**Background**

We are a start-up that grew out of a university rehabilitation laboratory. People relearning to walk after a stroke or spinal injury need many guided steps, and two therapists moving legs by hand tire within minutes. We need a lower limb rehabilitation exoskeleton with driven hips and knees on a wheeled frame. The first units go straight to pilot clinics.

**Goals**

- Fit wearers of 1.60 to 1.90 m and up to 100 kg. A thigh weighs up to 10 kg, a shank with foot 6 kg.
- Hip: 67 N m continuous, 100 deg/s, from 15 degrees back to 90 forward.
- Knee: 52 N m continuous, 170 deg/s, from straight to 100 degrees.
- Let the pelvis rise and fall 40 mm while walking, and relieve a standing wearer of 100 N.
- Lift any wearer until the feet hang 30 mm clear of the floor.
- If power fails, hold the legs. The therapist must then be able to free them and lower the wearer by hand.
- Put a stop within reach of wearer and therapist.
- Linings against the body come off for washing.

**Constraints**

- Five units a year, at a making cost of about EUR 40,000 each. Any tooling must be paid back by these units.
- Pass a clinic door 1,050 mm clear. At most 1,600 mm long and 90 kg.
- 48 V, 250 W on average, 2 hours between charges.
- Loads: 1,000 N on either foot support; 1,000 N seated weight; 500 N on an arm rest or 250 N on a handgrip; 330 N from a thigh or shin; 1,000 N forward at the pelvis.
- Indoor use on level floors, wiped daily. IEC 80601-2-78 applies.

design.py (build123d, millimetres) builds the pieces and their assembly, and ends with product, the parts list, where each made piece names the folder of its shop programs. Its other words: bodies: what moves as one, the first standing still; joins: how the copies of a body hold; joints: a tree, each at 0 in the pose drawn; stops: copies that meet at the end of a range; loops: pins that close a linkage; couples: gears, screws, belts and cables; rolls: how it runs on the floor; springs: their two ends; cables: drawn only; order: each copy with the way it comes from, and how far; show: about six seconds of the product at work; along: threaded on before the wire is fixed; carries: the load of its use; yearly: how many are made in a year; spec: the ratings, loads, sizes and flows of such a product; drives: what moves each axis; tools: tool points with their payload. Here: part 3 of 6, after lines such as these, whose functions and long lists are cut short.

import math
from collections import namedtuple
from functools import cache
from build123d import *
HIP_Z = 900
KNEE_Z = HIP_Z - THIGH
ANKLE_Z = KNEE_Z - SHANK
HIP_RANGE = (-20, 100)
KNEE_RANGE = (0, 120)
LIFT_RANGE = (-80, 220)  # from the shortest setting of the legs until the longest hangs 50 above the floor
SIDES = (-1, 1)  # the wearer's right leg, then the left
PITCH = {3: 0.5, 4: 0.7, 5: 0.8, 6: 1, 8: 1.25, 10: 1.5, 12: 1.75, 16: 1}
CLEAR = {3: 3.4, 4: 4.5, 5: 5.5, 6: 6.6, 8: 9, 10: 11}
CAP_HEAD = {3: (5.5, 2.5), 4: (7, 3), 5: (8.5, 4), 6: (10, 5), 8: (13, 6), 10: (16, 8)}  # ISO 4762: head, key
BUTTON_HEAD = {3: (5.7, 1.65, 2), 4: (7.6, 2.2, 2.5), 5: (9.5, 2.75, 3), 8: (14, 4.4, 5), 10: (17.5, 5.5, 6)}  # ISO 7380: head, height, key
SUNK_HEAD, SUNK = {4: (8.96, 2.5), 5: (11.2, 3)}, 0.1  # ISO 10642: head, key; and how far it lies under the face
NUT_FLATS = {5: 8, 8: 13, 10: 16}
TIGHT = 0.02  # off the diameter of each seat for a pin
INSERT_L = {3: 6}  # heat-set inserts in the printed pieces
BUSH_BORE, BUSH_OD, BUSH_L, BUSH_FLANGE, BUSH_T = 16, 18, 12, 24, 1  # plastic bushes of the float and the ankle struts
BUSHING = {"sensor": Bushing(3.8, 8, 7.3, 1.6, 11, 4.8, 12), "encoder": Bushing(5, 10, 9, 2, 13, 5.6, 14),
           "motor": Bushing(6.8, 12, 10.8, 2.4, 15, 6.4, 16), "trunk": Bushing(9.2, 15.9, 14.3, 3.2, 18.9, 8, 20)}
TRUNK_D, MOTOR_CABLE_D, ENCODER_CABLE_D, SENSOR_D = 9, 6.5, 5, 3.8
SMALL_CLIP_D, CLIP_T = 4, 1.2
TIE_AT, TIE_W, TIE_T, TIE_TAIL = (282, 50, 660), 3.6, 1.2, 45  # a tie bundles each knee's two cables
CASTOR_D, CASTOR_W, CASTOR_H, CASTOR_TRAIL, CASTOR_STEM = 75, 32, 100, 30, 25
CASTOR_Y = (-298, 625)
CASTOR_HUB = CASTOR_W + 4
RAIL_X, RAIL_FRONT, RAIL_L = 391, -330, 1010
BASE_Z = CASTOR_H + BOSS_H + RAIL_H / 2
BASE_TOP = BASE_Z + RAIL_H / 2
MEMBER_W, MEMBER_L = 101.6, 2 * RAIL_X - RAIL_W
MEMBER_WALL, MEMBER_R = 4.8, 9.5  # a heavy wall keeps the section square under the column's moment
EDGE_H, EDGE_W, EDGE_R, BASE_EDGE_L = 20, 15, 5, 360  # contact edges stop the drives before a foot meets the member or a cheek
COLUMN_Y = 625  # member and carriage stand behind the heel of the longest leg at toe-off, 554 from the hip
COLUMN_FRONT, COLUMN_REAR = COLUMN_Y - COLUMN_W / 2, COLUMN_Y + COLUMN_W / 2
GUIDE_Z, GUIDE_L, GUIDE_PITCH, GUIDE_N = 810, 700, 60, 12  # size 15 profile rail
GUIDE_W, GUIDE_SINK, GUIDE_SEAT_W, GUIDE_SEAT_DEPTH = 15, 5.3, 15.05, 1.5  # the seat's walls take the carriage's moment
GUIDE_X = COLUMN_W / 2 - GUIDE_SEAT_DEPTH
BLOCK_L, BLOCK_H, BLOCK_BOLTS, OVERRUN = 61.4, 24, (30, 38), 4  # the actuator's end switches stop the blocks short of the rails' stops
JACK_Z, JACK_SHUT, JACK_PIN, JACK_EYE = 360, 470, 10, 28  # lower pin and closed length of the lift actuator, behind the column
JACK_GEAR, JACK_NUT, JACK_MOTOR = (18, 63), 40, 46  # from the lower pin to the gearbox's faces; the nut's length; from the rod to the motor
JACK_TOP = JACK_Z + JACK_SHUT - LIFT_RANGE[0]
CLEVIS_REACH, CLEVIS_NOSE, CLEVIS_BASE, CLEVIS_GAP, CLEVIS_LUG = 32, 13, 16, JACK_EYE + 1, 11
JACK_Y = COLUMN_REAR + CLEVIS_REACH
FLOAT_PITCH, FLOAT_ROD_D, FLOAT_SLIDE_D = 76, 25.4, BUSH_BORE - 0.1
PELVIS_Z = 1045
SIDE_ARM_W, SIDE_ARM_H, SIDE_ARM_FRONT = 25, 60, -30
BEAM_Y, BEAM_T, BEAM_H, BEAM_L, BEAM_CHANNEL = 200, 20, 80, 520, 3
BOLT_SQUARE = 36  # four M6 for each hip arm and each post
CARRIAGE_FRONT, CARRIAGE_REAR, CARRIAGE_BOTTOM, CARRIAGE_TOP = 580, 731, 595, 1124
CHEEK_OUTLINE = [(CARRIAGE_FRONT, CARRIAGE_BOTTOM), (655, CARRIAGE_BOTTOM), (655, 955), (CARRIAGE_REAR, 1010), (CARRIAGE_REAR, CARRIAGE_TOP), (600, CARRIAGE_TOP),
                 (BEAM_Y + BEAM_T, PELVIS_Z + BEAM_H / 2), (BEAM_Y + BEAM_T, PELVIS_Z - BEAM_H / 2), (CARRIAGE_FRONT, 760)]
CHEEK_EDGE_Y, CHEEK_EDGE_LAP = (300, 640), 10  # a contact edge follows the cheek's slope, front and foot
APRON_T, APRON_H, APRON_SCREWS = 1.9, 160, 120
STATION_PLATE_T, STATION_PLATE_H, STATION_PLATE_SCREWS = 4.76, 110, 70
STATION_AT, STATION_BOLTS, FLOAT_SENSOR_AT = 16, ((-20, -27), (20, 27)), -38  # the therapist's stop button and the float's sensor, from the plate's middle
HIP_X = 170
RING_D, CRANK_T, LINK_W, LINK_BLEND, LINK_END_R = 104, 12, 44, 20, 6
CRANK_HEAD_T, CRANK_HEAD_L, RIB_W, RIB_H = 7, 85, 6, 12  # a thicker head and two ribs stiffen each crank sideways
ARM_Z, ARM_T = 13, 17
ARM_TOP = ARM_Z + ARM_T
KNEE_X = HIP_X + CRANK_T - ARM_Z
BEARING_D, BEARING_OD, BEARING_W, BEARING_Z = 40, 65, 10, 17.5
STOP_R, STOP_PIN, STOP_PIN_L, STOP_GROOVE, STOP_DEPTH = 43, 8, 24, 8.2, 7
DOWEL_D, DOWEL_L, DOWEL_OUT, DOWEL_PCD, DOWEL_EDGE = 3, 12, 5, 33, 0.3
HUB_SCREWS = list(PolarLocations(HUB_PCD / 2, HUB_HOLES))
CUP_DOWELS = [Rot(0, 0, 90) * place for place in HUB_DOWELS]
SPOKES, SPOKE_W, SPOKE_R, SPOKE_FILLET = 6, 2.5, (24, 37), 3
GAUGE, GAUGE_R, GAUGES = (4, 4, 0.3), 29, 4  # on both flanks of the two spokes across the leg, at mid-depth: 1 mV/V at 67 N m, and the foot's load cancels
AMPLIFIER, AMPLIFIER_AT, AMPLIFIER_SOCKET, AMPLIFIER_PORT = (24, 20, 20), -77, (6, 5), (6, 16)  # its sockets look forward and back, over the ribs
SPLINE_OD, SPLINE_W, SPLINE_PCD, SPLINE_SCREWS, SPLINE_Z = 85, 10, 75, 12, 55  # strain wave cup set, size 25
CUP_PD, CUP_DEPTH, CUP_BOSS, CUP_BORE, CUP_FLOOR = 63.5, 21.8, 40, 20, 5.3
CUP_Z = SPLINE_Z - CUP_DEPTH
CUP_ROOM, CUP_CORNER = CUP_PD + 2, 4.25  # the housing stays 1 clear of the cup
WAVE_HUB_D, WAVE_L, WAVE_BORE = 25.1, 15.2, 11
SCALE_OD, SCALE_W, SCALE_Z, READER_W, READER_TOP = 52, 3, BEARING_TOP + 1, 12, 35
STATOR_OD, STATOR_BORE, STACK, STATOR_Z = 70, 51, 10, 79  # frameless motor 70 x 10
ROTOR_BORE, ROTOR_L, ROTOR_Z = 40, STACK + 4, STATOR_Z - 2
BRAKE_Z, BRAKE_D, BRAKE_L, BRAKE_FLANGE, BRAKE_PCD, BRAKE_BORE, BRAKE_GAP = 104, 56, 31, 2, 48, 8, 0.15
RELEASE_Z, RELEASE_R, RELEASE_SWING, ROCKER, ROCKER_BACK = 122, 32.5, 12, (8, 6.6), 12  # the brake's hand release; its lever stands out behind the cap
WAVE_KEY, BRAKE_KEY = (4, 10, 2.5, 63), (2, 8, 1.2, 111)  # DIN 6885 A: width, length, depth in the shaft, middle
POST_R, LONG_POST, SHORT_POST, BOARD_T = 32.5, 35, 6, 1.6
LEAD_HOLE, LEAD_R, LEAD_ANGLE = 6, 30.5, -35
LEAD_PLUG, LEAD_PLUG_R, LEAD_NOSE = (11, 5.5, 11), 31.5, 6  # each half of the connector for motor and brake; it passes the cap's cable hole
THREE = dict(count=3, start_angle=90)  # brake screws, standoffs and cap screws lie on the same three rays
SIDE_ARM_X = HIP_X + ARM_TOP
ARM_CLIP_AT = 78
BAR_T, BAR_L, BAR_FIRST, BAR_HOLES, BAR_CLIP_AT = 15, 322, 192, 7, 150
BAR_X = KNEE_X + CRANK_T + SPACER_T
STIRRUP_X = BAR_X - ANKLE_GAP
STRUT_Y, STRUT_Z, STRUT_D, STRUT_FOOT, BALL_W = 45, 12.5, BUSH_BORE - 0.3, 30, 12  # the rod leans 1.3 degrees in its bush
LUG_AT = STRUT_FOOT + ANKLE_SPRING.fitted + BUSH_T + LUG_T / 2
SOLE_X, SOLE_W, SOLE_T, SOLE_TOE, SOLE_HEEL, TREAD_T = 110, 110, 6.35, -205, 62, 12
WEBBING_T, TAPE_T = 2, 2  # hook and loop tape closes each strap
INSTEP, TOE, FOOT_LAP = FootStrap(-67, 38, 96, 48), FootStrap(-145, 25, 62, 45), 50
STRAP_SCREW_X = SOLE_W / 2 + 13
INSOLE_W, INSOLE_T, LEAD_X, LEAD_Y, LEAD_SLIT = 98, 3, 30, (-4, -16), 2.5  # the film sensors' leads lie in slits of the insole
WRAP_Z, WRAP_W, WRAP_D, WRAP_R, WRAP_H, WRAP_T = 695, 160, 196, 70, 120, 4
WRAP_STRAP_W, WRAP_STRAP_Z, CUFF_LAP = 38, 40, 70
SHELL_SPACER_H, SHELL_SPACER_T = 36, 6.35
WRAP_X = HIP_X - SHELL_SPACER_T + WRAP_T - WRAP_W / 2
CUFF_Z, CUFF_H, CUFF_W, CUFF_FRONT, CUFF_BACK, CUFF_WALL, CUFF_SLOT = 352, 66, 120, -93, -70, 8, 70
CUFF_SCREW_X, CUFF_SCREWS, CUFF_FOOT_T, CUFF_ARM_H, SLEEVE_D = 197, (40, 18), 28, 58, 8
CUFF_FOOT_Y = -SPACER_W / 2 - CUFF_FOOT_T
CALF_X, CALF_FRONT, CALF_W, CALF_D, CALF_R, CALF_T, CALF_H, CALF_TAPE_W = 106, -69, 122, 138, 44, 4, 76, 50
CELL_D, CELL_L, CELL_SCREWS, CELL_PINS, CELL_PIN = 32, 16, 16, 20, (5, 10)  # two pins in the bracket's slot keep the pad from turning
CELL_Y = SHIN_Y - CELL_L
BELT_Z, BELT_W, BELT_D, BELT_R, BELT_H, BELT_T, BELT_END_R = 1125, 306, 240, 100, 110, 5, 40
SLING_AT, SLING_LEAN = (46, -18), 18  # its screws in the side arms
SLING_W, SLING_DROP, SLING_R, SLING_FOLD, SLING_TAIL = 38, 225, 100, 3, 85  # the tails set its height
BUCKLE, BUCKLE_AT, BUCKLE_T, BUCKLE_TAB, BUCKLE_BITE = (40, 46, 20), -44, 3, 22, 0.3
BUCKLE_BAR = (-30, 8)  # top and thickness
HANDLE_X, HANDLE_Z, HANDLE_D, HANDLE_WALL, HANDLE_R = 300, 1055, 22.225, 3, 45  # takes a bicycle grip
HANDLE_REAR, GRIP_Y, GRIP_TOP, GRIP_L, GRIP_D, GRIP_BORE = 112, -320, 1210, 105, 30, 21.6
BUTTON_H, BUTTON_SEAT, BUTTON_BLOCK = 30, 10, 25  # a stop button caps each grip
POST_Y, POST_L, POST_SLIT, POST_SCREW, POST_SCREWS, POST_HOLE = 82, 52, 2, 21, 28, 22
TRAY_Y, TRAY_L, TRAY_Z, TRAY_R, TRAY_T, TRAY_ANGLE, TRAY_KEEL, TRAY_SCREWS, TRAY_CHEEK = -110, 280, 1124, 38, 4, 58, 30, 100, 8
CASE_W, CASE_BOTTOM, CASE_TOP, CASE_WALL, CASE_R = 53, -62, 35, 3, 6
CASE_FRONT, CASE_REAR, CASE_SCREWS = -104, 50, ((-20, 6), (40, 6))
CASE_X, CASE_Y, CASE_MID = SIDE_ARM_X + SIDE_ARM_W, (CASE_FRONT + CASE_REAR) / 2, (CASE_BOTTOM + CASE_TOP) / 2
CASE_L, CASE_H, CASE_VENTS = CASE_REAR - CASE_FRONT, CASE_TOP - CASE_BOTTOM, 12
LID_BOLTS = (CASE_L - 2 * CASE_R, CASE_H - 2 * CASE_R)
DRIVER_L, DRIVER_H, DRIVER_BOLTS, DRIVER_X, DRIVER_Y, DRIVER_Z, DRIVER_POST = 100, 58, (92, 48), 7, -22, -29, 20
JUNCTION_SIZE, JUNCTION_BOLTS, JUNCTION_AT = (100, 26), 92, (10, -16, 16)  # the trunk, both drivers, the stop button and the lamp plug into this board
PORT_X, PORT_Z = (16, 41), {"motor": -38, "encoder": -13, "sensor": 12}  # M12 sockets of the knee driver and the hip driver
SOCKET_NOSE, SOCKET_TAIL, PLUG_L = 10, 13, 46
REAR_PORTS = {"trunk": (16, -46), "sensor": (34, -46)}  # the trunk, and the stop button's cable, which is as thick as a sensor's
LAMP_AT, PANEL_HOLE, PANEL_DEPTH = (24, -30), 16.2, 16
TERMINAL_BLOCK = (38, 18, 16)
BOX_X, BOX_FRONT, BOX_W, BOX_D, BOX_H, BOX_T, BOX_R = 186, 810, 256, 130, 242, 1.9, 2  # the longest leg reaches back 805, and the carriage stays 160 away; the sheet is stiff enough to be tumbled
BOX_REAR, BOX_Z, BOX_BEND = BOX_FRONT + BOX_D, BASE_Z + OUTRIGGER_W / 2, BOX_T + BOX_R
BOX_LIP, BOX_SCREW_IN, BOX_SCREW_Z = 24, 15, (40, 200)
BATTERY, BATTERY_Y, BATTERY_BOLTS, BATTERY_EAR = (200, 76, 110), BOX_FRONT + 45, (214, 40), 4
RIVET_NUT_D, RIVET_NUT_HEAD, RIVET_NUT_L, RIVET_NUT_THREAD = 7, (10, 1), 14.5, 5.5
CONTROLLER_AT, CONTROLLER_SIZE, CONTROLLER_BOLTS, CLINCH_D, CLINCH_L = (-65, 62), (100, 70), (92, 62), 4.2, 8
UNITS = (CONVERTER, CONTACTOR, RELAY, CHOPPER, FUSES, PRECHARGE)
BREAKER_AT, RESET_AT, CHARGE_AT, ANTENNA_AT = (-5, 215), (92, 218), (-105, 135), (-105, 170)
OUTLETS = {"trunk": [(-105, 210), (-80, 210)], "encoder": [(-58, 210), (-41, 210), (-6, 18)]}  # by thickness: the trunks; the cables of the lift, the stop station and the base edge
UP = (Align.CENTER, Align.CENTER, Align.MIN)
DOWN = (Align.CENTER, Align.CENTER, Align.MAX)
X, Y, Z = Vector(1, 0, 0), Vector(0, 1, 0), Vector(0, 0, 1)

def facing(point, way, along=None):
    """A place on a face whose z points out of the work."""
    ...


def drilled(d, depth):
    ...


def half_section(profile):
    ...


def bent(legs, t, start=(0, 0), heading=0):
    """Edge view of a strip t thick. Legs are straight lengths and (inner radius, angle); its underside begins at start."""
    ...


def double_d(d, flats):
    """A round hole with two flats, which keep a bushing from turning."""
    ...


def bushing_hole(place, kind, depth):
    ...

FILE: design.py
def make_left_case():
    """Holds a leg's two drivers and their junction board. Its floor lies on the side arm, x = 0."""
    middle = lambda x: facing((x, CASE_Y, CASE_MID), X, Y)
    with BuildPart() as case:
        with BuildSketch(middle(0)):
            RectangleRounded(CASE_L, CASE_H, CASE_R)
        extrude(amount=CASE_W)
        with BuildSketch(middle(CASE_WALL)):
            RectangleRounded(CASE_L - 2 * CASE_WALL, CASE_H - 2 * CASE_WALL, CASE_R - CASE_WALL)
        extrude(amount=CASE_W, mode=Mode.SUBTRACT)
        with Locations(middle(CASE_W)), GridLocations(*LID_BOLTS, 2, 2):
            Cylinder(4.5, 12, align=DOWN)
            drilled(3 + 1, 12)
        with Locations(facing((DRIVER_X, DRIVER_Y, DRIVER_Z), X, Y)), GridLocations(*DRIVER_BOLTS, 2, 2):
            Cylinder(4.5, DRIVER_X, align=DOWN)
            drilled(3 + 1, DRIVER_X)
        with Locations(facing(JUNCTION_AT, X, Y)), GridLocations(JUNCTION_BOLTS, 0, 2, 1):
            Cylinder(4.5, JUNCTION_AT[0], align=DOWN)
            drilled(3 + 1, JUNCTION_AT[0])
        with Locations(*[facing((CASE_WALL, y, z), X) for y, z in CASE_SCREWS]):
            drilled(CLEAR[4], CASE_WALL)
        with Locations(*[facing((x, CASE_FRONT, z), -Y) for x in PORT_X for z in PORT_Z.values()]):
            drilled(PANEL_HOLE, CASE_WALL)
        for kind, (x, z) in REAR_PORTS.items():
            bushing_hole(facing((x, CASE_REAR, z), Y), kind, CASE_WALL)
        x, z = REAR_PORTS["sensor"]
        with Locations(facing((x, CASE_REAR - CASE_WALL, z), -Y)):
            drilled(BUSHING["sensor"].hole + 3, CASE_WALL - BUSHING["sensor"].panel + 0.2)  # the wall is thinned for the bushing
        with BuildSketch(Plane.XY.offset(CASE_BOTTOM)), Locations((CASE_W / 2, CASE_Y)), GridLocations(0, 10, 1, CASE_VENTS):  # vents
            SlotOverall(36, 3)
        extrude(amount=CASE_WALL, mode=Mode.SUBTRACT)
    return case.part


def make_right_case():
    with BuildPart() as case:
        add(mirror(make_left_case(), about=Plane.YZ, mode=Mode.PRIVATE))
        with Locations((-LAMP_AT[0], LAMP_AT[1], CASE_TOP)):
            drilled(PANEL_HOLE, CASE_WALL)
    return case.part


def make_case_lid():
    with BuildPart() as lid:
        with BuildSketch():
            RectangleRounded(CASE_H, CASE_L, CASE_R)
            with GridLocations(*LID_BOLTS[::-1], 2, 2):
                Circle(CLEAR[3] / 2, mode=Mode.SUBTRACT)
            with GridLocations(0, 10, 1, CASE_VENTS):
                SlotOverall(50, 3, mode=Mode.SUBTRACT)  # vents
        extrude(amount=CASE_WALL)
    return lid.part


def circuit_board(size, bolts, rows=2):
    with BuildPart() as board:
        with BuildSketch():
            RectangleRounded(*size, 3)
            with GridLocations(*bolts, 2, rows):
                Circle(1.6, mode=Mode.SUBTRACT)
        extrude(amount=BOARD_T)
    return board.part


def make_driver_board():
    return circuit_board((DRIVER_L, DRIVER_H), DRIVER_BOLTS)


def make_junction_board():
    return circuit_board(JUNCTION_SIZE, (JUNCTION_BOLTS, 0), rows=1)


def make_controller_board():
    return circuit_board(CONTROLLER_SIZE, CONTROLLER_BOLTS)


# ================================================================ Electrics box
def flange(point, outward, width, depth):
    """A flange that is bent up from the edge of a panel on z = 0."""
    return extrude(Plane(origin=point, x_dir=outward, z_dir=outward.cross(Z)) * bent([2, (BOX_R, 90), depth - BOX_BEND], BOX_T), amount=width / 2, both=True)


def unit_bolts(unit):
    return [(unit.x, unit.z + way * (unit.height / 2 - 8)) for way in (-1, 1)]


def make_box_chassis():
    """The rear wall lies on z = 0, y runs up from the floor."""
    edge, top, inset = BOX_W / 2 - BOX_T, BOX_H - BOX_T - 1, BOX_BEND + 2
    with BuildPart() as chassis:
        with BuildSketch():
            with Locations((0, (inset + top) / 2)):
                Rectangle(2 * (edge - inset), top - inset)
            for points, d in (([p for unit in UNITS for p in unit_bolts(unit)], CLEAR[4]), ([BREAKER_AT, RESET_AT, CHARGE_AT, ANTENNA_AT], PANEL_HOLE)):
                with Locations(*points):
                    Circle(d / 2, mode=Mode.SUBTRACT)
            with Locations(CONTROLLER_AT), GridLocations(*CONTROLLER_BOLTS, 2, 2):
                Circle(CLINCH_D / 2, mode=Mode.SUBTRACT)
        extrude(amount=BOX_T)
        for kind, points in OUTLETS.items():
            for point in points:
                bushing_hole(Pos(*point, BOX_T), kind, BOX_T)
        flange((0, inset, 0), -Y, 2 * (edge - inset), BOX_D - BOX_BEND - 1)
        for s in SIDES:
            flange((s * (edge - inset), BOX_H / 2, 0), s * X, BOX_H - 20, BOX_LIP)
            with Locations(*[facing((s * edge, y, BOX_SCREW_IN), s * X) for y in BOX_SCREW_Z]):
                drilled(CLINCH_D, BOX_T)
        with Locations(facing((0, 0, BOX_REAR - BATTERY_Y), -Y)), GridLocations(*BATTERY_BOLTS, 2, 2):
            drilled(RIVET_NUT_D, BOX_T)
    return chassis.part


def make_box_cover():
    """The front lies on z = 0, y runs up."""
    inset, low = BOX_BEND + 2, 1
    with BuildPart() as cover:
        with Locations((0, (low + BOX_H - inset) / 2, 0)):
            Box(BOX_W - 2 * inset, BOX_H - inset - low, BOX_T, align=UP)
        flange((0, BOX_H - inset, 0), Y, BOX_W - 2 * inset, BOX_D)
        for s in SIDES:
            flange((s * (BOX_W / 2 - inset), (low + BOX_H - inset) / 2, 0), s * X, BOX_H - inset - low, BOX_D)
            with Locations(*[facing((s * BOX_W / 2, y, BOX_D - BOX_SCREW_IN), s * X) for y in BOX_SCREW_Z]):
                drilled(CLEAR[3], BOX_T)
            with BuildSketch(facing((s * BOX_W / 2, BOX_H - 72, BOX_D / 2), s * X)), GridLocations(0, 10, 1, 8):  # vents
                SlotOverall(56, 4)
            extrude(amount=-BOX_T, mode=Mode.SUBTRACT)
    return cover.part


# ================================================================ Bought: fasteners
def ring(bore, outside, width, edge=0):
    with BuildPart() as part:
        Cylinder(outside / 2, width, align=UP)
        if edge:
            chamfer(part.edges().filter_by(GeomType.CIRCLE), edge)
        if bore:
            Cylinder(bore / 2, width, align=UP, mode=Mode.SUBTRACT)
    return part.part


def hexagon(flats, z, height, mode=Mode.ADD):
    with BuildSketch(Plane.XY.offset(z)) as outline:
        RegularPolygon(flats / 2, 6, major_radius=False, rotation=30)
    extrude(outline.sketch, amount=height, mode=mode)


def cap_screw(m, length):
    head, key = CAP_HEAD[m]
    with BuildPart() as screw:
        revolve(half_section([(0, -length), (m, -length, 0.6 * PITCH[m]), (m, 0), (head, 0), (head, m, 0.08 * m), (0, m)]), Axis.Z)
        hexagon(key, m, -0.55 * m, Mode.SUBTRACT)
    return screw.part


def button_screw(m, length):
    head, high, key = BUTTON_HEAD[m]
    with BuildPart() as screw:
        revolve(half_section([(0, -length), (m, -length, 0.6 * PITCH[m]), (m, 0), (head, 0), (head, 0.15 * high), (0.9 * head, 0.4 * high), (0.45 * head, high), (0, high)]), Axis.Z)
        hexagon(key, high, -0.6 * high, Mode.SUBTRACT)
    return screw.part


def sunk_screw(m, length):
    head, key = SUNK_HEAD[m]
    with BuildPart() as screw:
        revolve(half_section([(0, -length), (m, -length, 0.6 * PITCH[m]), (m, (m - head) / 2), (head, 0), (0, 0)]), Axis.Z)
        hexagon(key, 0, -0.45 * m, Mode.SUBTRACT)
    return screw.part


def hex_bolt(m, length):
    with BuildPart() as bolt:
        revolve(half_section([(0, -length), (m, -length, 0.4 * PITCH[m]), (m, 0), (0, 0)]), Axis.Z)
        hexagon(NUT_FLATS[m], 0, 0.64 * m)
    return bolt.part


def set_screw(m, length):
    with BuildPart() as screw:
        revolve(half_section([(0, -length), (m, -length, 0.75), (m, 0, 0.4), (0, 0)]), Axis.Z)
        hexagon(m / 2, 0, -length / 2, Mode.SUBTRACT)
    return screw.part


def hex_nut(m, height, collar=0):
    with BuildPart() as nut:
        hexagon(NUT_FLATS[m], 0, height)
        Cylinder(NUT_FLATS[m] / 2 - 0.5, height + collar, align=UP)
        Hole(m / 2)
    return nut.part


def shoulder_screw(d, length, m, thread, neck, head, high, key):
    """ISO 7379; the shoulder's end lies on z = 0."""
    with BuildPart() as screw:
        revolve(half_section([(0, -thread), (m, -thread, 0.6 * PITCH[m]), (m, -neck), (0.78 * m, -neck), (0.78 * m, 0), (d - 0.02, 0), (d - 0.02, length), (head, length), (head, length + high, 0.04 * head), (0, length + high)]), Axis.Z)
        hexagon(key, length + high, -0.55 * high, Mode.SUBTRACT)
    return screw.part


def make_dome_nut():
    """DIN 1587, M5."""
    with BuildPart() as nut:
        hexagon(8, 0, 4)
        Cylinder(3.8, 10, align=UP)
        fillet(nut.edges().sort_by(Axis.Z)[-1], 3.6)
        Cylinder(2.5, 6, align=UP, mode=Mode.SUBTRACT)
    return nut.part


def make_clinch_nut():
    with BuildPart() as nut:
        revolve(half_section([(3, -0.9), (CLINCH_D, -0.9), (CLINCH_D, 0), (6.3, 0), (6.3, 1.5), (3, 1.5)]), Axis.Z)
    return nut.part


def make_rivet_nut():
    """Its neck fills the hole."""
    (head, high), neck = RIVET_NUT_HEAD, RIVET_NUT_THREAD - RIVET_NUT_L
    with BuildPart() as nut:  # the collar that folds behind the tube's wall is left out
        revolve(half_section([(5, -RIVET_NUT_L), (RIVET_NUT_D, -RIVET_NUT_L, 0.4), (RIVET_NUT_D, 0), (head, 0), (head, high), (5.6, high), (5.6, neck), (5, neck)]), Axis.Z)
    return nut.part


def make_panel_nut():
    with BuildPart() as nut:
        hexagon(19, 0, 3)
        Hole(8)
    return nut.part


def standoff(length):
    with BuildPart() as post:
        hexagon(5.5, 0, length)
        revolve(half_section([(0, -6), (3, -6, 0.3), (3, -0.75), (2.35, -0.75), (2.35, 0), (0, 0)]), Axis.Z)
        with Locations((0, 0, length)):
            drilled(3, min(length - 1.5, 6))
    return post.part


def heat_insert(m):
    with BuildPart() as insert:
        Cylinder((m + 1) / 2, INSERT_L[m], align=DOWN)
        drilled(m, INSERT_L[m])
    return insert.part


def key(wide, long, deep, z):
    with BuildPart() as part:
        with BuildSketch():
            SlotOverall(long, wide)
        extrude(amount=wide)
        chamfer(part.edges().filter_by(Axis.Z, reverse=True), 0.2)
    return part.part


def make_bush():
    """Its flange seats on z = 0."""
    with BuildPart() as bush:
        revolve(half_section([(BUSH_BORE, BUSH_T), (BUSH_FLANGE, BUSH_T), (BUSH_FLANGE, 0), (BUSH_OD, 0), (BUSH_OD, BUSH_T - BUSH_L, 0.4), (BUSH_BORE, BUSH_T - BUSH_L)]), Axis.Z)
    return bush.part


def make_rod_end():
    """M8; the ball's bore runs along y through the origin, the stud points up."""
    with BuildPart() as eye:
        with Locations(facing((0, 0, 0), Y)):
            Cylinder(12, 9)
        fillet(eye.edges().filter_by(GeomType.CIRCLE), 1.3)
        revolve(half_section([(0, 10), (8.8, 10), (8.8, 14), (8, 17), (8, 42, 0.8), (0, 42)]), Axis.Z)
        Sphere(7.97, mode=Mode.SUBTRACT)
    return eye.part


def make_rod_end_ball():
    with BuildPart() as ball:
        Sphere(7.94)
        Box(16, BALL_W, 16, mode=Mode.INTERSECT)
        with Locations(facing((0, 0, 0), Y)):
            Cylinder(4, BALL_W, mode=Mode.SUBTRACT)
    return ball.part


def p_clip(d):
    """Its screw stands on the origin; the cable runs along y, d / 2 + 8 toward -x."""
    eye = (-d / 2 - 8, d / 2 + CLIP_T)
    with BuildPart() as clip:
        with BuildSketch(Plane.XZ):
            with Locations(eye):
                Circle(d / 2 + CLIP_T)
            with Locations((5, 0)):
                Rectangle(5 - eye[0], 2 * CLIP_T, align=(Align.MAX, Align.MIN))
            with Locations(eye):
                Circle(d / 2, mode=Mode.SUBTRACT)
        extrude(amount=5, both=True)
        Hole(2.2)
    return clip.part


def make_cable_tie():
    """Closed round a motor cable and an encoder cable, which run along z."""
    span = MOTOR_CABLE_D + ENCODER_CABLE_D
    with BuildPart() as tie:
        with BuildSketch():
            SlotOverall(span + 2 * TIE_T, MOTOR_CABLE_D + 2 * TIE_T)
            SlotOverall(span, MOTOR_CABLE_D, mode=Mode.SUBTRACT)
            with Locations((-span / 2 - TIE_T / 2, 0)):
                Rectangle(5, 5, align=(Align.MAX, Align.CENTER))
                Rectangle(TIE_TAIL, TIE_T, align=(Align.MAX, Align.CENTER))
        extrude(amount=TIE_W / 2, both=True)
    return tie.part


def make_sling_buckle():
    """Its screw stands on the origin, x runs up. The sprung cam pinches the strap's tail on the bar."""
    (long, wide, high), (top, bar) = BUCKLE, BUCKLE_BAR
    with BuildPart() as buckle:
        with BuildSketch():
            SlotCenterPoint((BUCKLE_AT / 2, 0), (0, 0), BUCKLE_TAB)
            Circle(CLEAR[8] / 2, mode=Mode.SUBTRACT)
        extrude(amount=BUCKLE_T)
        with Locations((BUCKLE_AT, 0, 0)):
            Box(long, wide, high, align=UP)
        fillet(buckle.edges().filter_by(Axis.Y).group_by(Axis.Z)[-1], 6)
        with Locations((BUCKLE_AT, 0, BUCKLE_T)):
            Box(long, wide - 2 * BUCKLE_T, high, align=UP, mode=Mode.SUBTRACT)
        with BuildSketch(Plane.XZ):
            with Locations((top, BUCKLE_T + WEBBING_T)):
                RectangleRounded(1.5 * bar, bar, SLING_FOLD, align=(Align.MAX, Align.MIN))
            with Locations((BUCKLE_AT, BUCKLE_T + 2 * WEBBING_T + bar - BUCKLE_BITE)):
                RectangleRounded(0.6 * long, bar / 2, 1.5, align=(Align.CENTER, Align.MIN))
        extrude(amount=wide / 2 - BUCKLE_T, both=True)
    return buckle.part


def cord_bushing(size):
    """Two hinged halves that grip a cable and snap into a hole with two flats; the panel's outside lies on z = 0."""
    tail, neck = size.length - size.head_t, size.panel + 0.1
    with BuildPart() as bushing:
        revolve(half_section([(0, -tail), (size.hole - 1.8, -tail), (size.hole + 1, -neck), (size.hole - 0.2, -neck), (size.hole - 0.2, 0), (0, 0)]), Axis.Z)
        Box(2 * size.hole, size.flats - 0.2, 2 * size.length, mode=Mode.INTERSECT)
        extrude(double_d(size.head, size.flats + 2.4), amount=size.head_t)
        fillet(bushing.faces().sort_by(Axis.Z)[-1].edges(), 0.8)
        Hole(size.cord / 2)
        Box(2 * size.hole, 0.3, tail, align=DOWN, mode=Mode.SUBTRACT)
        Box(size.head, 0.3, size.head_t, align=(Align.MAX, Align.CENTER, Align.MIN), mode=Mode.SUBTRACT)
    return bushing.part

# ================================================================ Bought: inside a drive
def ball_bearing(size, inner, land=2.9):
    bore, outside, width = size
    split = bore + land
    with BuildPart() as part:
        revolve(half_section([(bore, 0, 0.3), (split, 0), (split, width), (bore, width, 0.3)] if inner else [(split + 0.2, 0), (outside, 0, 0.3), (outside, width, 0.3), (split + 0.2, width)]), Axis.Z)
    return part.part


def roller_bearing(inner):
    pitch, ridge, mid = 52, 2.7, BEARING_W / 2
    profile = ([(BEARING_D, 0, 0.5), (pitch - 0.5, 0), (pitch - 0.5, mid - ridge), (pitch, mid - ridge), (pitch + 2 * ridge, mid), (pitch, mid + ridge), (pitch - 0.5, mid + ridge), (pitch - 0.5, BEARING_W), (BEARING_D, BEARING_W, 0.5)] if inner else
               [(pitch + 0.5, 0), (BEARING_OD, 0, 0.5), (BEARING_OD, BEARING_W, 0.5), (pitch + 0.5, BEARING_W), (pitch + 0.5, mid + ridge), (pitch + 0.5 + 2 * ridge, mid), (pitch + 0.5, mid - ridge)])
    with BuildPart() as part:
        revolve(half_section(profile), Axis.Z)
    return part.part


def lip_seal(d, outside, width):
    """Its back lies on z = 0; its open side and lip are fitted toward the gear's grease."""
    with BuildPart() as seal:
        revolve(half_section([(d + 1.4, 0), (outside, 0, 0.3), (outside, width, 0.3), (outside - 2, width), (outside - 2, 1), (d + 2.4, 1), (d + 1.6, width - 0.3), (d, width - 0.8)]), Axis.Z)
    return seal.part


def make_circular_spline():
    with BuildPart() as spline:
        add(ring(1.002 * CUP_PD, SPLINE_OD, SPLINE_W, 0.85))  # its fine teeth, and the flexspline's, are drawn as smooth faces
        with PolarLocations(SPLINE_PCD / 2, SPLINE_SCREWS):
            Hole(CLEAR[4] / 2)
    return spline.part


def make_flexspline():
    d, t, low = 0.993 * CUP_PD, 0.76, -CUP_DEPTH
    with BuildPart() as cup:
        revolve(half_section([(CUP_BORE, low, 0.3), (CUP_BOSS, low), (CUP_BOSS, low + t / 2), (d - 8 * t, low + t / 2), (d - t, low + 4 * t), (d - t, -t), (d, 0), (d, SPLINE_W), (d - 3 * t, SPLINE_W),
                              (d - 3 * t, low + 4.5 * t), (d - 9 * t, low + 1.5 * t), (CUP_BOSS, low + 1.5 * t), (CUP_BOSS, low + CUP_FLOOR), (CUP_BORE, low + CUP_FLOOR)]), Axis.Z)
        for places, d in ((HUB_SCREWS, CLEAR[6]), (CUP_DOWELS, DOWEL_D - TIGHT)):  # the cup is ordered with two reamed pin holes
            with Locations(*places):
                Hole(d / 2)
    return cup.part


def make_wave_generator():
    race, ball, top = 0.82 * CUP_PD, 4.4, SPLINE_W - 0.3
    with BuildPart() as plug:
        revolve(half_section([(WAVE_BORE, 0), (0.95 * CUP_PD, 0, 0.3), (0.95 * CUP_PD, top), (race + ball, top), (race + ball, top - 2), (race - ball, top - 2), (race - ball, top),
                              (WAVE_HUB_D, top), (WAVE_HUB_D, WAVE_L), (WAVE_BORE, WAVE_L, 0.3)]), Axis.Z)
        Box(WAVE_KEY[0], WAVE_BORE / 2 + 1.8, WAVE_L, align=(Align.CENTER, Align.MIN, Align.MIN), mode=Mode.SUBTRACT)
    return plug.part


def make_stator():
    with BuildPart() as stack:
        add(ring(STATOR_BORE, STATOR_OD, STACK))
        with PolarLocations(STATOR_BORE / 2, 18):
            Box(2.4, 1.2, STACK, align=UP, mode=Mode.SUBTRACT)  # slot mouths
    return stack.part


def make_windings():
    with BuildPart() as windings:
        for z in (-5, STACK):
            add(Pos(0, 0, z) * ring(STATOR_BORE + 2.6, STATOR_OD - 4, 5, 1.5))
        with Locations((0, 0, -5), (0, 0, STACK + 5)), PolarLocations(30, 18):
            Box(9, 1, 7.5, mode=Mode.SUBTRACT)  # between the coils
    return windings.part


def make_rotor():
    with BuildPart() as rotor:
        add(Pos(0, 0, ROTOR_Z - STATOR_Z) * ring(ROTOR_BORE, STATOR_BORE - 1.2, ROTOR_L))
        with Locations((0, 0, STACK / 2)), PolarLocations(STATOR_BORE / 2 - 0.6, 20):
            Box(5.4, 0.5, ROTOR_L, mode=Mode.SUBTRACT)  # between the magnets
    return rotor.part


def make_brake_body():
    """Steel flange, spacer sleeves, armature and coil."""
    with BuildPart() as body:
        add(ring(15, BRAKE_D, BRAKE_FLANGE))
        add(Pos(0, 0, BRAKE_FLANGE + 5) * ring(15, BRAKE_D - 1, 3))
        add(Pos(0, 0, BRAKE_FLANGE + 8.15) * ring(15, BRAKE_D, BRAKE_L - BRAKE_FLANGE - 8.15, 0.5))
        with PolarLocations(BRAKE_PCD / 2, **THREE):
            Cylinder(2.75, 12, align=UP)
            Hole(1.6)
        with Locations((0, -RELEASE_R, RELEASE_Z - BRAKE_Z)):  # the lugs of the hand release
            with Locations((0, 1.5, 0)), GridLocations(ROCKER[0] + 2.8, 0, 2, 1):
                Box(2.4, 9, 8)
            with Locations((0, ROCKER[1] / 2 + 0.02, 0)):  # the pad on which the rocker stops
                Box(ROCKER[0], 3, ROCKER_BACK, align=(Align.CENTER, Align.MIN, Align.CENTER))
            Cylinder(1.55, 2 * ROCKER[0], rotation=(0, 90, 0), mode=Mode.SUBTRACT)
    return body.part


def make_release_rocker():
    """It turns about x and draws the armature off the disc. The lower half of its back lies on the brake at rest, the upper half when it is pulled."""
    (wide, thick), back, swing = ROCKER, ROCKER_BACK / 2, math.radians(RELEASE_SWING)
    half = thick / 2
    with BuildPart() as rocker:  # its link to the armature is left out
        with BuildSketch(Plane.YZ):
            Polygon((-half, -half + 0.5), (half, -back), (half, half * math.tan(swing / 2)), (half / math.cos(swing) - back * math.tan(swing), back), (-half, half - 0.5), align=None)
        extrude(amount=wide / 2, both=True)
        Cylinder(1.5, wide + 5, rotation=(0, 90, 0))
        with Locations(facing((0, -half, 0), -Y)):
            drilled(4, thick)
    return rocker.part


def make_release_lever():
    with BuildPart() as lever:
        revolve(half_section([(0, -5), (4, -5, 0.4), (4, 0), (5, 0), (5, 32), (0, 32)]), Axis.Z)
        with Locations((0, 0, 32)):
            Sphere(7)
    return lever.part


def make_brake_disc():
    """Released: it runs free between flange and armature."""
    with BuildPart() as disc:
        Cylinder(20.25, 5 - 2 * BRAKE_GAP, align=UP)
        Cylinder(7, 10, align=UP)
        Hole(BRAKE_BORE / 2)
        Box(BRAKE_KEY[0], BRAKE_BORE / 2 + 1, 10, align=(Align.CENTER, Align.MIN, Align.MIN), mode=Mode.SUBTRACT)
    return disc.part


def lead_connector(plug):
    """The socket stands on z = 0, and the plug is latched in its top."""
    long, wide, high = LEAD_PLUG
    with BuildPart() as half:
        with BuildSketch(Plane.XY.offset(high if plug else 0)):
            RectangleRounded(long, wide, 2)
        extrude(amount=high)
        with BuildSketch(Plane.XY.offset(high)) as nose:
            Rectangle(long - 2.4, wide - 2)
            chamfer(nose.vertices().group_by(Axis.X)[0], 1)  # it fits one way round
        extrude(amount=-LEAD_NOSE, mode=Mode.ADD if plug else Mode.SUBTRACT)
    return half.part


def make_encoder_reader():
    nose, low, shoulder = SCALE_OD / 2 + 0.6, CUP_Z - 1, CUP_ROOM / 2 - CUP_CORNER
    with BuildPart() as reader:
        with BuildSketch(Plane.XZ):
            Polygon((nose, SCALE_Z), (BEARING_OD / 2 - 1.5, SCALE_Z), (BEARING_OD / 2 - 1.5, ARM_TOP), (RING_D / 2, ARM_TOP), (RING_D / 2, READER_TOP),
                    (shoulder + READER_TOP - low, READER_TOP), (shoulder, low), (nose, low), align=None)
        extrude(amount=READER_W / 2, both=True)
    return reader.part


def potted(length, width, height):
    """A potted module with one screw through its middle."""
    with BuildPart() as module:
        Box(length, width, height, align=UP)
        fillet(module.edges().filter_by(Axis.Z), 2)
        Hole(CLEAR[4] / 2)
    return module.part


def make_amplifier():
    (d, long), (x, z) = AMPLIFIER_SOCKET, AMPLIFIER_PORT
    with BuildPart() as module:  # each socket is drawn in one with its plug
        add(potted(*AMPLIFIER))
        with Locations(*[facing((0, s * AMPLIFIER[1] / 2, z), s * Y) for s in SIDES]), GridLocations(2 * x, 0, 2, 1):
            Cylinder(d / 2, long, align=UP)
    return module.part


def make_terminal_block():
    with BuildPart() as block:
        add(potted(*TERMINAL_BLOCK))
        with Locations(*[(x, -9, 8) for x in (-14, -7, 7, 14)]):
            Box(4, 8, 5, mode=Mode.SUBTRACT)
    return block.part


def make_gauge():
    with BuildPart() as gauge:
        Box(*GAUGE, align=UP)
    return gauge.part


def make_load_cell():
    """z = 0 lies on the bracket."""
    with BuildPart() as cell:
        Cylinder(CELL_D / 2, CELL_L, align=UP)
        with Locations(facing((0, 0, 0), -Z)):
            drilled(5, 9)
            with GridLocations(CELL_PINS, 0, 2, 1):
                drilled(CELL_PIN[0], CELL_PIN[1] / 2)
        with Locations((0, 0, CELL_L)), GridLocations(CELL_SCREWS, CELL_SCREWS, 2, 2):
            drilled(4, 8)
    return cell.part


# ================================================================ Bought: frame
def make_castor_head():
    with BuildPart() as head:
        revolve(half_section([(0, -9.9), (17, -9.9), (17, -7.9), (12, -7.9), (12, -5), (44, -5), (44, 0, 2), (12, 0), (12, CASTOR_STEM, 1), (0, CASTOR_STEM)]), Axis.Z)
    return head.part


def make_castor_fork():
    top, axle, hub, t = -5.2, CASTOR_D / 2 - CASTOR_H, CASTOR_HUB, 3
    with BuildPart() as fork:
        with BuildSketch(Plane.XY.offset(top)):
            Circle(22)
            Rectangle(31, hub + 2 * t)
            Circle(6.1, mode=Mode.SUBTRACT)
        extrude(amount=-t)
        for s in SIDES:
            with BuildSketch(Plane.XZ.offset(s * (hub + t) / 2)):
                with Locations((0, top - t / 2)):
                    Rectangle(31, t)
                with Locations((CASTOR_TRAIL, axle)):
                    Circle(10.4)
                make_hull()
            extrude(amount=t / 2, both=True)
        with Locations(facing((CASTOR_TRAIL, 0, axle), Y)):
            Cylinder(6.8, hub + 2 * t + 6.4)
            Cylinder(6.8, hub, mode=Mode.SUBTRACT)
            Cylinder(4, hub)
    return fork.part


def make_castor_pedal():
    """Released."""
    axle = CASTOR_D / 2 - CASTOR_H
    with BuildPart() as pedal:
        with BuildSketch(Plane.XZ):
            with Locations((CASTOR_TRAIL, axle)):
                Circle(CASTOR_D / 2 + 4.5)
                Circle(CASTOR_D / 2 + 2, mode=Mode.SUBTRACT)
                with Locations((0, CASTOR_D / 2)):
                    Rectangle(40.5, 22.5, mode=Mode.INTERSECT)
            with Locations((79.5, axle + 33)):
                Rectangle(30.75, 3, align=(Align.MAX, Align.MIN))
        extrude(amount=CASTOR_HUB / 2, both=True)
    return pedal.part


def make_castor_wheel():
    with BuildPart() as wheel:
        with Locations(facing((CASTOR_TRAIL, 0, CASTOR_D / 2 - CASTOR_H), Y)):
            Cylinder(CASTOR_D / 2, CASTOR_W)
            fillet(wheel.edges().filter_by(GeomType.CIRCLE), 5)
            Cylinder(28, CASTOR_W, mode=Mode.SUBTRACT)
            Cylinder(28, CASTOR_W / 2)
            Cylinder(9.2, CASTOR_HUB - 0.4)
            Cylinder(4.1, CASTOR_HUB, mode=Mode.SUBTRACT)
    return wheel.part


def guide_section(play):
    w, n, h = GUIDE_W / 2 + play, 5.5 + play, GUIDE_W
    with BuildSketch(Plane.YZ) as section:
        Polygon((0, 0), (w, 0), (w, 0.45 * h), (n, 0.58 * h), (n, 0.68 * h), (w, 0.8 * h), (w, 0.95 * h + play), (w - 0.05 * h, h + play), (0, h + play), align=None)
        mirror(about=Plane.YZ)
    return section.sketch


def make_guide_rail():
    with BuildPart() as rail:
        extrude(guide_section(0), amount=GUIDE_L / 2, both=True)
        with Locations((0, 0, GUIDE_W)), GridLocations(GUIDE_PITCH, 0, GUIDE_N, 1):
            drilled(CLEAR[4], GUIDE_W)
            drilled(7.5, GUIDE_SINK)
    return rail.part


def make_guide_block():
    with BuildPart() as block:
        with Locations((0, 0, BLOCK_H)):
            Box(39.4, 47, 8.9, align=DOWN)
        with Locations((0, 0, 4.3)):
            Box(BLOCK_L, 32, BLOCK_H - 5.3, align=UP)
        extrude(guide_section(0.1), amount=BLOCK_L, both=True, mode=Mode.SUBTRACT)
        with Locations((0, 0, BLOCK_H)), GridLocations(*BLOCK_BOLTS, 2, 2):
            drilled(5, 8.9)
    return block.part


def make_jack_housing():
    """Gearbox, motor and tube of the lift actuator; the lower pin runs along y through the origin."""
    (low, high), mouth = JACK_GEAR, JACK_SHUT - 22
    gland = high + JACK_NUT + LIFT_RANGE[1] - LIFT_RANGE[0]
    with BuildPart() as housing:
        with BuildSketch(Plane.XY.offset(low)), Locations((-JACK_MOTOR / 2, 0)):
            SlotCenterToCenter(JACK_MOTOR, 52)
        extrude(amount=high - low)
        fillet(housing.edges().filter_by(Axis.Z, reverse=True), 2.5)
        with Locations((-JACK_MOTOR, 0, high)):
            Cylinder(21, 92, align=UP)
        with Locations((-JACK_MOTOR, 0, low)):
            Cylinder(5, 11, align=DOWN)  # cable gland
        revolve(half_section([(32, high), (38, high), (38, mouth - 14), (41, mouth - 14), (41, mouth), (25.3, mouth), (25.3, gland), (32, gland)]), Axis.Z)
        Box(JACK_EYE, JACK_EYE, low, align=UP)
        with Locations(facing((0, 0, 0), Y)):
            Cylinder(JACK_EYE / 2, JACK_EYE)
            Cylinder(JACK_PIN / 2 + 0.1, JACK_EYE, mode=Mode.SUBTRACT)
    return housing.part


def make_jack_release():
    """While this handle on the gearbox is pulled, the load sinks slowly against a brake."""
    with BuildPart() as handle:
        with Locations(facing((-JACK_MOTOR - 26, 0, sum(JACK_GEAR) / 2), -X)):
            Cylinder(4, 16, align=UP)
            with Locations(Pos(0, 0, 18) * Rot(90, 0, 0)):
                Cylinder(6, 50)
    return handle.part


def make_jack_rod():
    """Drawn in, about the housing's origin. Its eye stands across the lower one."""
    low, eye = JACK_GEAR[1], JACK_EYE / 2
    with BuildPart() as rod:
        revolve(half_section([(0, low), (31.7, low), (31.7, low + JACK_NUT), (25, low + JACK_NUT), (25, JACK_SHUT - eye), (JACK_EYE, JACK_SHUT - eye), (JACK_EYE, JACK_SHUT + eye, 2), (0, JACK_SHUT + eye)]), Axis.Z)
        with Locations(facing((0, 0, JACK_SHUT), X)):
            Cylinder(JACK_PIN / 2 + 0.1, JACK_EYE, mode=Mode.SUBTRACT)
    return rod.part


def tube_plug(width, wall, radius):
    inside = width - 2 * wall
    with BuildPart() as plug:
        with BuildSketch():
            RectangleRounded(inside, inside, radius - wall)
            Rectangle(inside - 5, inside - 5, mode=Mode.SUBTRACT)
        extrude(amount=-14)
        with BuildSketch():
            RectangleRounded(width, width, radius)
        extrude(amount=4)
        chamfer(plug.edges().group_by(Axis.Z)[-1], 1.5)
    return plug.part


def make_base_edge():
    with BuildPart() as edge:
        Box(BASE_EDGE_L, EDGE_W, EDGE_H, align=UP)
        fillet(edge.edges().filter_by(Axis.X).group_by(Axis.Z)[-1], EDGE_R)
    return edge.part


def make_cheek_edge():
    """Drawn flat, as the cheek is. It laps on the cheek's outer face and stands out past its outline."""
    front, rear = CHEEK_EDGE_Y
    with BuildPart() as edge:
        with BuildSketch():
            outline = Polygon(*CHEEK_OUTLINE, align=None)
            offset(amount=EDGE_H)
            offset(outline, amount=-CHEEK_EDGE_LAP, mode=Mode.SUBTRACT)
            with Locations((front, PELVIS_Z)):
                Rectangle(rear - front, PELVIS_Z, align=(Align.MIN, Align.MAX), mode=Mode.INTERSECT)
        extrude(amount=EDGE_W / 2, both=True)
    return edge.part


def make_handle_plug():
    with BuildPart() as plug:
        revolve(half_section([(11, -11), (16.7, -11, 1), (16.7, 0), (HANDLE_D, 0), (HANDLE_D, 4, 1.5), (SENSOR_D, 4), (SENSOR_D, 1), (11, 1)]), Axis.Z)
    return plug.part


def make_grip():
    with BuildPart() as grip:
        revolve(half_section([(GRIP_BORE, 0), (GRIP_D, 0, 1), (GRIP_D, 6 - GRIP_L), (GRIP_D + 4, 6 - GRIP_L, 1), (GRIP_D + 4, -GRIP_L, 1), (GRIP_BORE, -GRIP_L)]), Axis.Z)
    return grip.part


def make_stop_button():
    """Its collar stands on the grip, z = 0, and its contacts reach down into the tube."""
    bore, low = HANDLE_D + 0.1, BUTTON_SEAT - BUTTON_BLOCK
    with BuildPart() as button:
        revolve(half_section([(0, low), (15, low), (15, BUTTON_SEAT), (bore, BUTTON_SEAT), (bore, 0), (GRIP_D, 0), (GRIP_D, 14, 1), (20, 14), (20, 18), (GRIP_D, 18), (GRIP_D, BUTTON_H), (0, BUTTON_H)]), Axis.Z)
        fillet(button.edges().sort_by(Axis.Z)[-1], 8)
        with Locations(facing((0, GRIP_D / 2, BUTTON_SEAT / 2), Y)):
            drilled(4, 5)
    return button.part


def make_panel_socket():
    """M12, keyed; it goes in from behind, and the wall's inner face lies on z = 0."""
    with BuildPart() as socket:
        revolve(half_section([(0, -SOCKET_TAIL), (9, -SOCKET_TAIL), (9, -9), (14, -9), (14, -3), (20, -3), (20, 0), (16, 0), (16, SOCKET_NOSE, 0.5), (12, SOCKET_NOSE), (12, 1), (0, 1)]), Axis.Z)
    return socket.part


def make_cable_plug():
    """Its ring meets the socket's nose on z = 0."""
    with BuildPart() as plug:
        revolve(half_section([(0, -8.5), (12, -8.5, 0.5), (12, 0), (20, 0, 0.5), (20, 8, 0.5), (17, 8), (17, 9), (19, 9), (19, 30), (14, 36), (14, PLUG_L, 1.5), (0, PLUG_L)]), Axis.Z)
    return plug.part


def make_stop_station():
    with BuildPart() as box:
        with BuildSketch():
            RectangleRounded(68, 68, 5)
        extrude(amount=53)
        fillet(box.edges().group_by(Axis.Z)[-1], 2)
        Cylinder(14.75, 64, align=UP)
        with Locations(*[(x, y, 53) for x, y in STATION_BOLTS]):
            drilled(CLEAR[4], 53)
            drilled(8.5, 50)
    return box.part


def make_stop_head():
    with BuildPart() as head:
        with Locations((0, 0, 73)):
            Cylinder(20, 19, align=UP)
            fillet(head.edges().sort_by(Axis.Z)[-1], 9)
            Cylinder(9, 9, align=DOWN)
    return head.part


def panel_part(head, high, depth):
    """A lamp, button or socket with an M16 x 1 neck; the panel's front lies on z = 0."""
    with BuildPart() as part:
        Cylinder(head / 2, high, align=UP)
        fillet(part.edges().sort_by(Axis.Z)[-1], min(0.4 * head, 0.4 * high))
        Cylinder(8, depth, align=DOWN)
    return part.part


def make_charge_socket():
    with BuildPart() as socket:
        add(panel_part(19, 6, 14))
        with Locations((0, 0, 6)):
            drilled(12.5, 10)
            with PolarLocations(3.2, 3):
                Cylinder(0.9, 10, align=DOWN)
    return socket.part


def make_breaker():
    """It goes in from behind; the panel's back lies on z = 0."""
    with BuildPart() as breaker:
        Box(44, 20, 44, align=DOWN)
        Cylinder(8, 9, align=UP)
        with Locations(Pos(0, 0, 8) * Rot(0, 12, 0)):
            Cone(2.5, 3.5, 16, align=UP)
    return breaker.part


def switchgear(unit):
    """A cased unit with two M4 holes in its base and terminals round its front."""
    with BuildPart() as case:
        Box(unit.width, unit.height, unit.depth - 8, align=UP)
        Box(unit.width, unit.height - 20, unit.depth, align=UP)
        with Locations(*[facing((0, z - unit.z, 0), -Z) for x, z in unit_bolts(unit)]):
            drilled(4, 8)
    return case.part


def make_battery():
    with BuildPart() as battery:
        Box(*BATTERY, align=UP)
        fillet(battery.edges().filter_by(Axis.Z), 6)
        Box(BATTERY_BOLTS[0] + 16, BATTERY_BOLTS[1] + 16, BATTERY_EAR, align=UP)
        with GridLocations(*BATTERY_BOLTS, 2, 2):
            Hole(CLEAR[5] / 2)
    return battery.part


# ================================================================ Places
FLIP = Rot(180, 0, 0)


def up(z):
    return Pos(0, 0, z)


def grid(frame, x, y):
    """Two or four places about a frame's origin."""
    return [frame * p for p in GridLocations(x, y, 2 if x else 1, 2 if y else 1)]


def circle(frame, pcd, count, start_angle=0):
    return [frame * p for p in PolarLocations(pcd / 2, count, start_angle)]


def outward(s, x, y, z):
    """z points away from the robot's middle, x up."""
    return facing((s * x, y, z), s * X)


def upright(s, x, y, z):
    """x points away from the robot's middle, y up."""
    return facing((s * x, y, z), -s * Y, s * X)


def handed(s, x, y, z):
    """For a piece that serves the other side upside down."""
    return Pos(s * x, y, z) * Rot(0, 90 - s * 90, 0)


CASTORS = [Pos(s * RAIL_X, y, CASTOR_H) * Rot(0, 0, 90) for s in SIDES for y in CASTOR_Y]
OUTRIGGERS = grid(Pos(BOX_X, COLUMN_Y + MEMBER_W / 2, BASE_Z), BATTERY_BOLTS[0], 0)
BASE_EDGE = facing((0, COLUMN_Y - MEMBER_W / 2, BASE_TOP - MEMBER_R - EDGE_W / 2), -Y)
GUIDES = [outward(s, GUIDE_X, COLUMN_Y, GUIDE_Z) for s in SIDES]
CLEVIS, CROSSHEAD = facing((0, COLUMN_REAR, JACK_Z), Y, Z), Pos(0, JACK_Y, JACK_TOP) * Rot(0, 0, 180)
JACK_PINS = [p * facing((0, CLEVIS_GAP / 2, 0), -Y) for p in (CLEVIS * up(CLEVIS_REACH), CROSSHEAD)]
JACK_AT = Pos(0, JACK_Y, JACK_Z) * Rot(0, 0, -90)
FLOATS = grid(Pos(0, JACK_Y, 0), FLOAT_PITCH, 0)
STATION_PLATE = facing((0, CARRIAGE_REAR, CARRIAGE_TOP - STATION_PLATE_H / 2), Y, -X)
STATION, FLOAT_GAUGE = STATION_PLATE * Pos(0, STATION_AT, STATION_PLATE_T), STATION_PLATE * Pos(0, FLOAT_SENSOR_AT) * FLIP
BEAM = facing((0, BEAM_Y + BEAM_T, PELVIS_Z), -Y)
APRON = facing((0, CARRIAGE_FRONT, CARRIAGE_BOTTOM + APRON_H / 2), -Y)
SIDE_ARM_MID = SIDE_ARM_X + SIDE_ARM_W / 2
SIDE_BOLTS = [p for s in SIDES for p in grid(facing((s * SIDE_ARM_MID, BEAM_Y + BEAM_T, PELVIS_Z), Y), 0, BOLT_SQUARE)]
SLING = Pos(0, SLING_AT[0], PELVIS_Z + SLING_AT[1]) * Rot(90 + SLING_LEAN, 0, 0)
BUCKLES = [SLING * facing((s * SIDE_ARM_X, 0, 0), -s * X, Y) for s in SIDES]

HIPS = [outward(s, HIP_X, 0, HIP_Z) for s in SIDES]
KNEES = [outward(s, KNEE_X, 0, KNEE_Z) for s in SIDES]
ANKLES = [outward(s, BAR_X, 0, ANKLE_Z) for s in SIDES]
DRIVES = HIPS + KNEES
GEARS = [d * Rot(0, 0, a) for d, a in zip(DRIVES, (90, 270, 60, 300))]  # the readers look to the rear
MOTORS = [d * Rot(0, 0, a) for d, a in zip(DRIVES, (210, 330, 180, 0))]  # cables and release levers point to the rear, where the therapist stands
ROCKERS = [p * Pos(0, -RELEASE_R, RELEASE_Z) for p in MOTORS]
STOP_PINS = [d * Rot(0, 0, a) * Pos(STOP_R, 0, ARM_TOP - STOP_PIN_L) for d, a in zip(DRIVES, [-s * sum(HIP_RANGE) / 2 for s in SIDES] + [s * sum(KNEE_RANGE) / 2 for s in SIDES])]
LEAD_SOCKETS = [p * Rot(0, 0, LEAD_ANGLE) * Pos(0, -LEAD_PLUG_R, BRAKE_Z) for p in MOTORS]
GAUGE_FLANKS = [facing((way * SPOKE_W / 2, s * GAUGE_R, (CRANK_T - CRANK_HEAD_T) / 2), way * X) for s in SIDES for way in (-1, 1)]
AMPLIFIERS = [d * Pos(AMPLIFIER_AT, 0, CRANK_T) for d in DRIVES]
STRUTS = [Pos(s * (BAR_X + STRUT_Z), STRUT_Y, ANKLE_Z) * Rot(0, 0, 90) for s in SIDES]
STRUT_EARS = [outward(s, STIRRUP_X, STRUT_Y, ANKLE_Z) for s in SIDES]
LUGS = [facing((s * (BAR_X + STRUT_Z), LINK_W / 2, ANKLE_Z + LUG_AT), Y, s * Z) for s in SIDES]
SOLES = [Pos(s * SOLE_X, 0, TREAD_T) for s in SIDES]
INSTEPS, TOES = [[upright(s, SOLE_X, strap.y, TREAD_T + SOLE_T + INSOLE_T) for s in SIDES] for strap in (INSTEP, TOE)]  # on the insole's ears
STRAP_BOLTS = [p for q in SOLES for strap in (INSTEP, TOE) for p in grid(q * Pos(0, strap.y, SOLE_T + INSOLE_T + WEBBING_T), 2 * STRAP_SCREW_X, 0)]
WRAPS = [handed(s, WRAP_X, 0, WRAP_Z) for s in SIDES]
WRAP_STRAPS = [handed(s, WRAP_X, 0, WRAP_Z + way * WRAP_STRAP_Z) for s in SIDES for way in (-1, 1)]
SHELL_SPACERS = [outward(s, HIP_X - SHELL_SPACER_T, 0, WRAP_Z) for s in SIDES]
SHINS = [Pos(s * CALF_X, CALF_FRONT, CUFF_Z) for s in SIDES]
CALVES = [p * Pos(0, CALF_D / 2) * Rot(0, 0, 180) for p in SHINS]
CELLS = [facing((s * CALF_X, CELL_Y, CUFF_Z), Y) for s in SIDES]
CUFF_BOLTS = [p for s in SIDES for p in grid(facing((s * CUFF_SCREW_X, CUFF_FOOT_Y, CUFF_Z), -Y, Z), *CUFF_SCREWS)]
CELL_BOLTS = [p * up(-CUFF_WALL) * FLIP for p in CELLS]
BELT_CLAMP = facing((0, BELT_D / 2, BELT_Z), -Y)
STAY_BOLTS = [Pos(s * SIDE_ARM_MID, 0, PELVIS_Z + SIDE_ARM_H / 2 + WEBBING_T) for s in SIDES] + [outward(s, HIP_X + ARM_Z - WEBBING_T, 0, PELVIS_Z) * FLIP for s in SIDES]

CASES = [Pos(s * CASE_X, 0, PELVIS_Z) for s in SIDES]
DRIVERS = [facing((s * (CASE_X + DRIVER_X + k * (BOARD_T + DRIVER_POST)), DRIVER_Y, PELVIS_Z + DRIVER_Z), s * X, Y) for s in SIDES for k in (0, 1)]  # knee, hip
JUNCTIONS = [p * facing((s * JUNCTION_AT[0], *JUNCTION_AT[1:]), s * X, Y) for s, p in zip(SIDES, CASES)]
LAMP = Pos(-CASE_X - LAMP_AT[0], LAMP_AT[1], PELVIS_Z + CASE_TOP)
LIDS = [outward(s, CASE_X + CASE_W, CASE_Y, PELVIS_Z + CASE_MID) for s in SIDES]
GRIPS = [Pos(s * HANDLE_X, GRIP_Y, GRIP_TOP) for s in SIDES]
POSTS = [upright(s, CASE_X, POST_Y, PELVIS_Z) for s in SIDES]
TRAYS = [facing((s * HANDLE_X, TRAY_Y, HANDLE_Z), -Y) for s in SIDES]
TRAY_BOLTS = [p for s in SIDES for p in grid(outward(s, HANDLE_X + TRAY_KEEL / 2, TRAY_Y, HANDLE_Z), 0, TRAY_SCREWS)]
SOCKETS = {kind: [facing((s * (CASE_X + x), CASE_FRONT + CASE_WALL, PELVIS_Z + z), -Y) for s in SIDES for x in PORT_X] for kind, z in PORT_Z.items()}
CASE_PORTS = {kind: [facing((s * (CASE_X + x), CASE_REAR, PELVIS_Z + z), Y) for s in SIDES] for kind, (x, z) in REAR_PORTS.items()}
BOX = facing((BOX_X, BOX_REAR, BOX_Z), -Y)
BOX_PORTS = {kind: [BOX * Pos(*p) * FLIP for p in points] for kind, points in OUTLETS.items()}
COVER_BOLTS = [BOX * facing((s * BOX_W / 2, y, BOX_SCREW_IN), s * X) for s in SIDES for y in BOX_SCREW_Z]
BATTERY_AT = Pos(BOX_X, BATTERY_Y, BOX_Z + BOX_T + RIVET_NUT_HEAD[1])
CONTROLLER = BOX * Pos(*CONTROLLER_AT, CLINCH_L)

HIP_CLIP = HIPS[1] * Pos(ARM_CLIP_AT, 0, ARM_TOP) * Rot(0, 0, -90)
TERMINAL = HIPS[0] * Pos(ARM_CLIP_AT, 0, ARM_TOP)
THIGH_CLIPS = [k * Pos(ARM_CLIP_AT, 0, ARM_TOP) * Rot(0, 0, -s * 90) for s, k in zip(SIDES, KNEES)]
SHANK_CLIPS = [a * Pos(BAR_CLIP_AT, 0, BAR_T) * Rot(0, 0, -s * 90) for s, a in zip(SIDES, ANKLES)]
TIES = [handed(s, *TIE_AT) * Rot(s * 25, s * 10, 0) for s in SIDES]
SMALL_CLIPS = THIGH_CLIPS + SHANK_CLIPS + [HIP_CLIP]
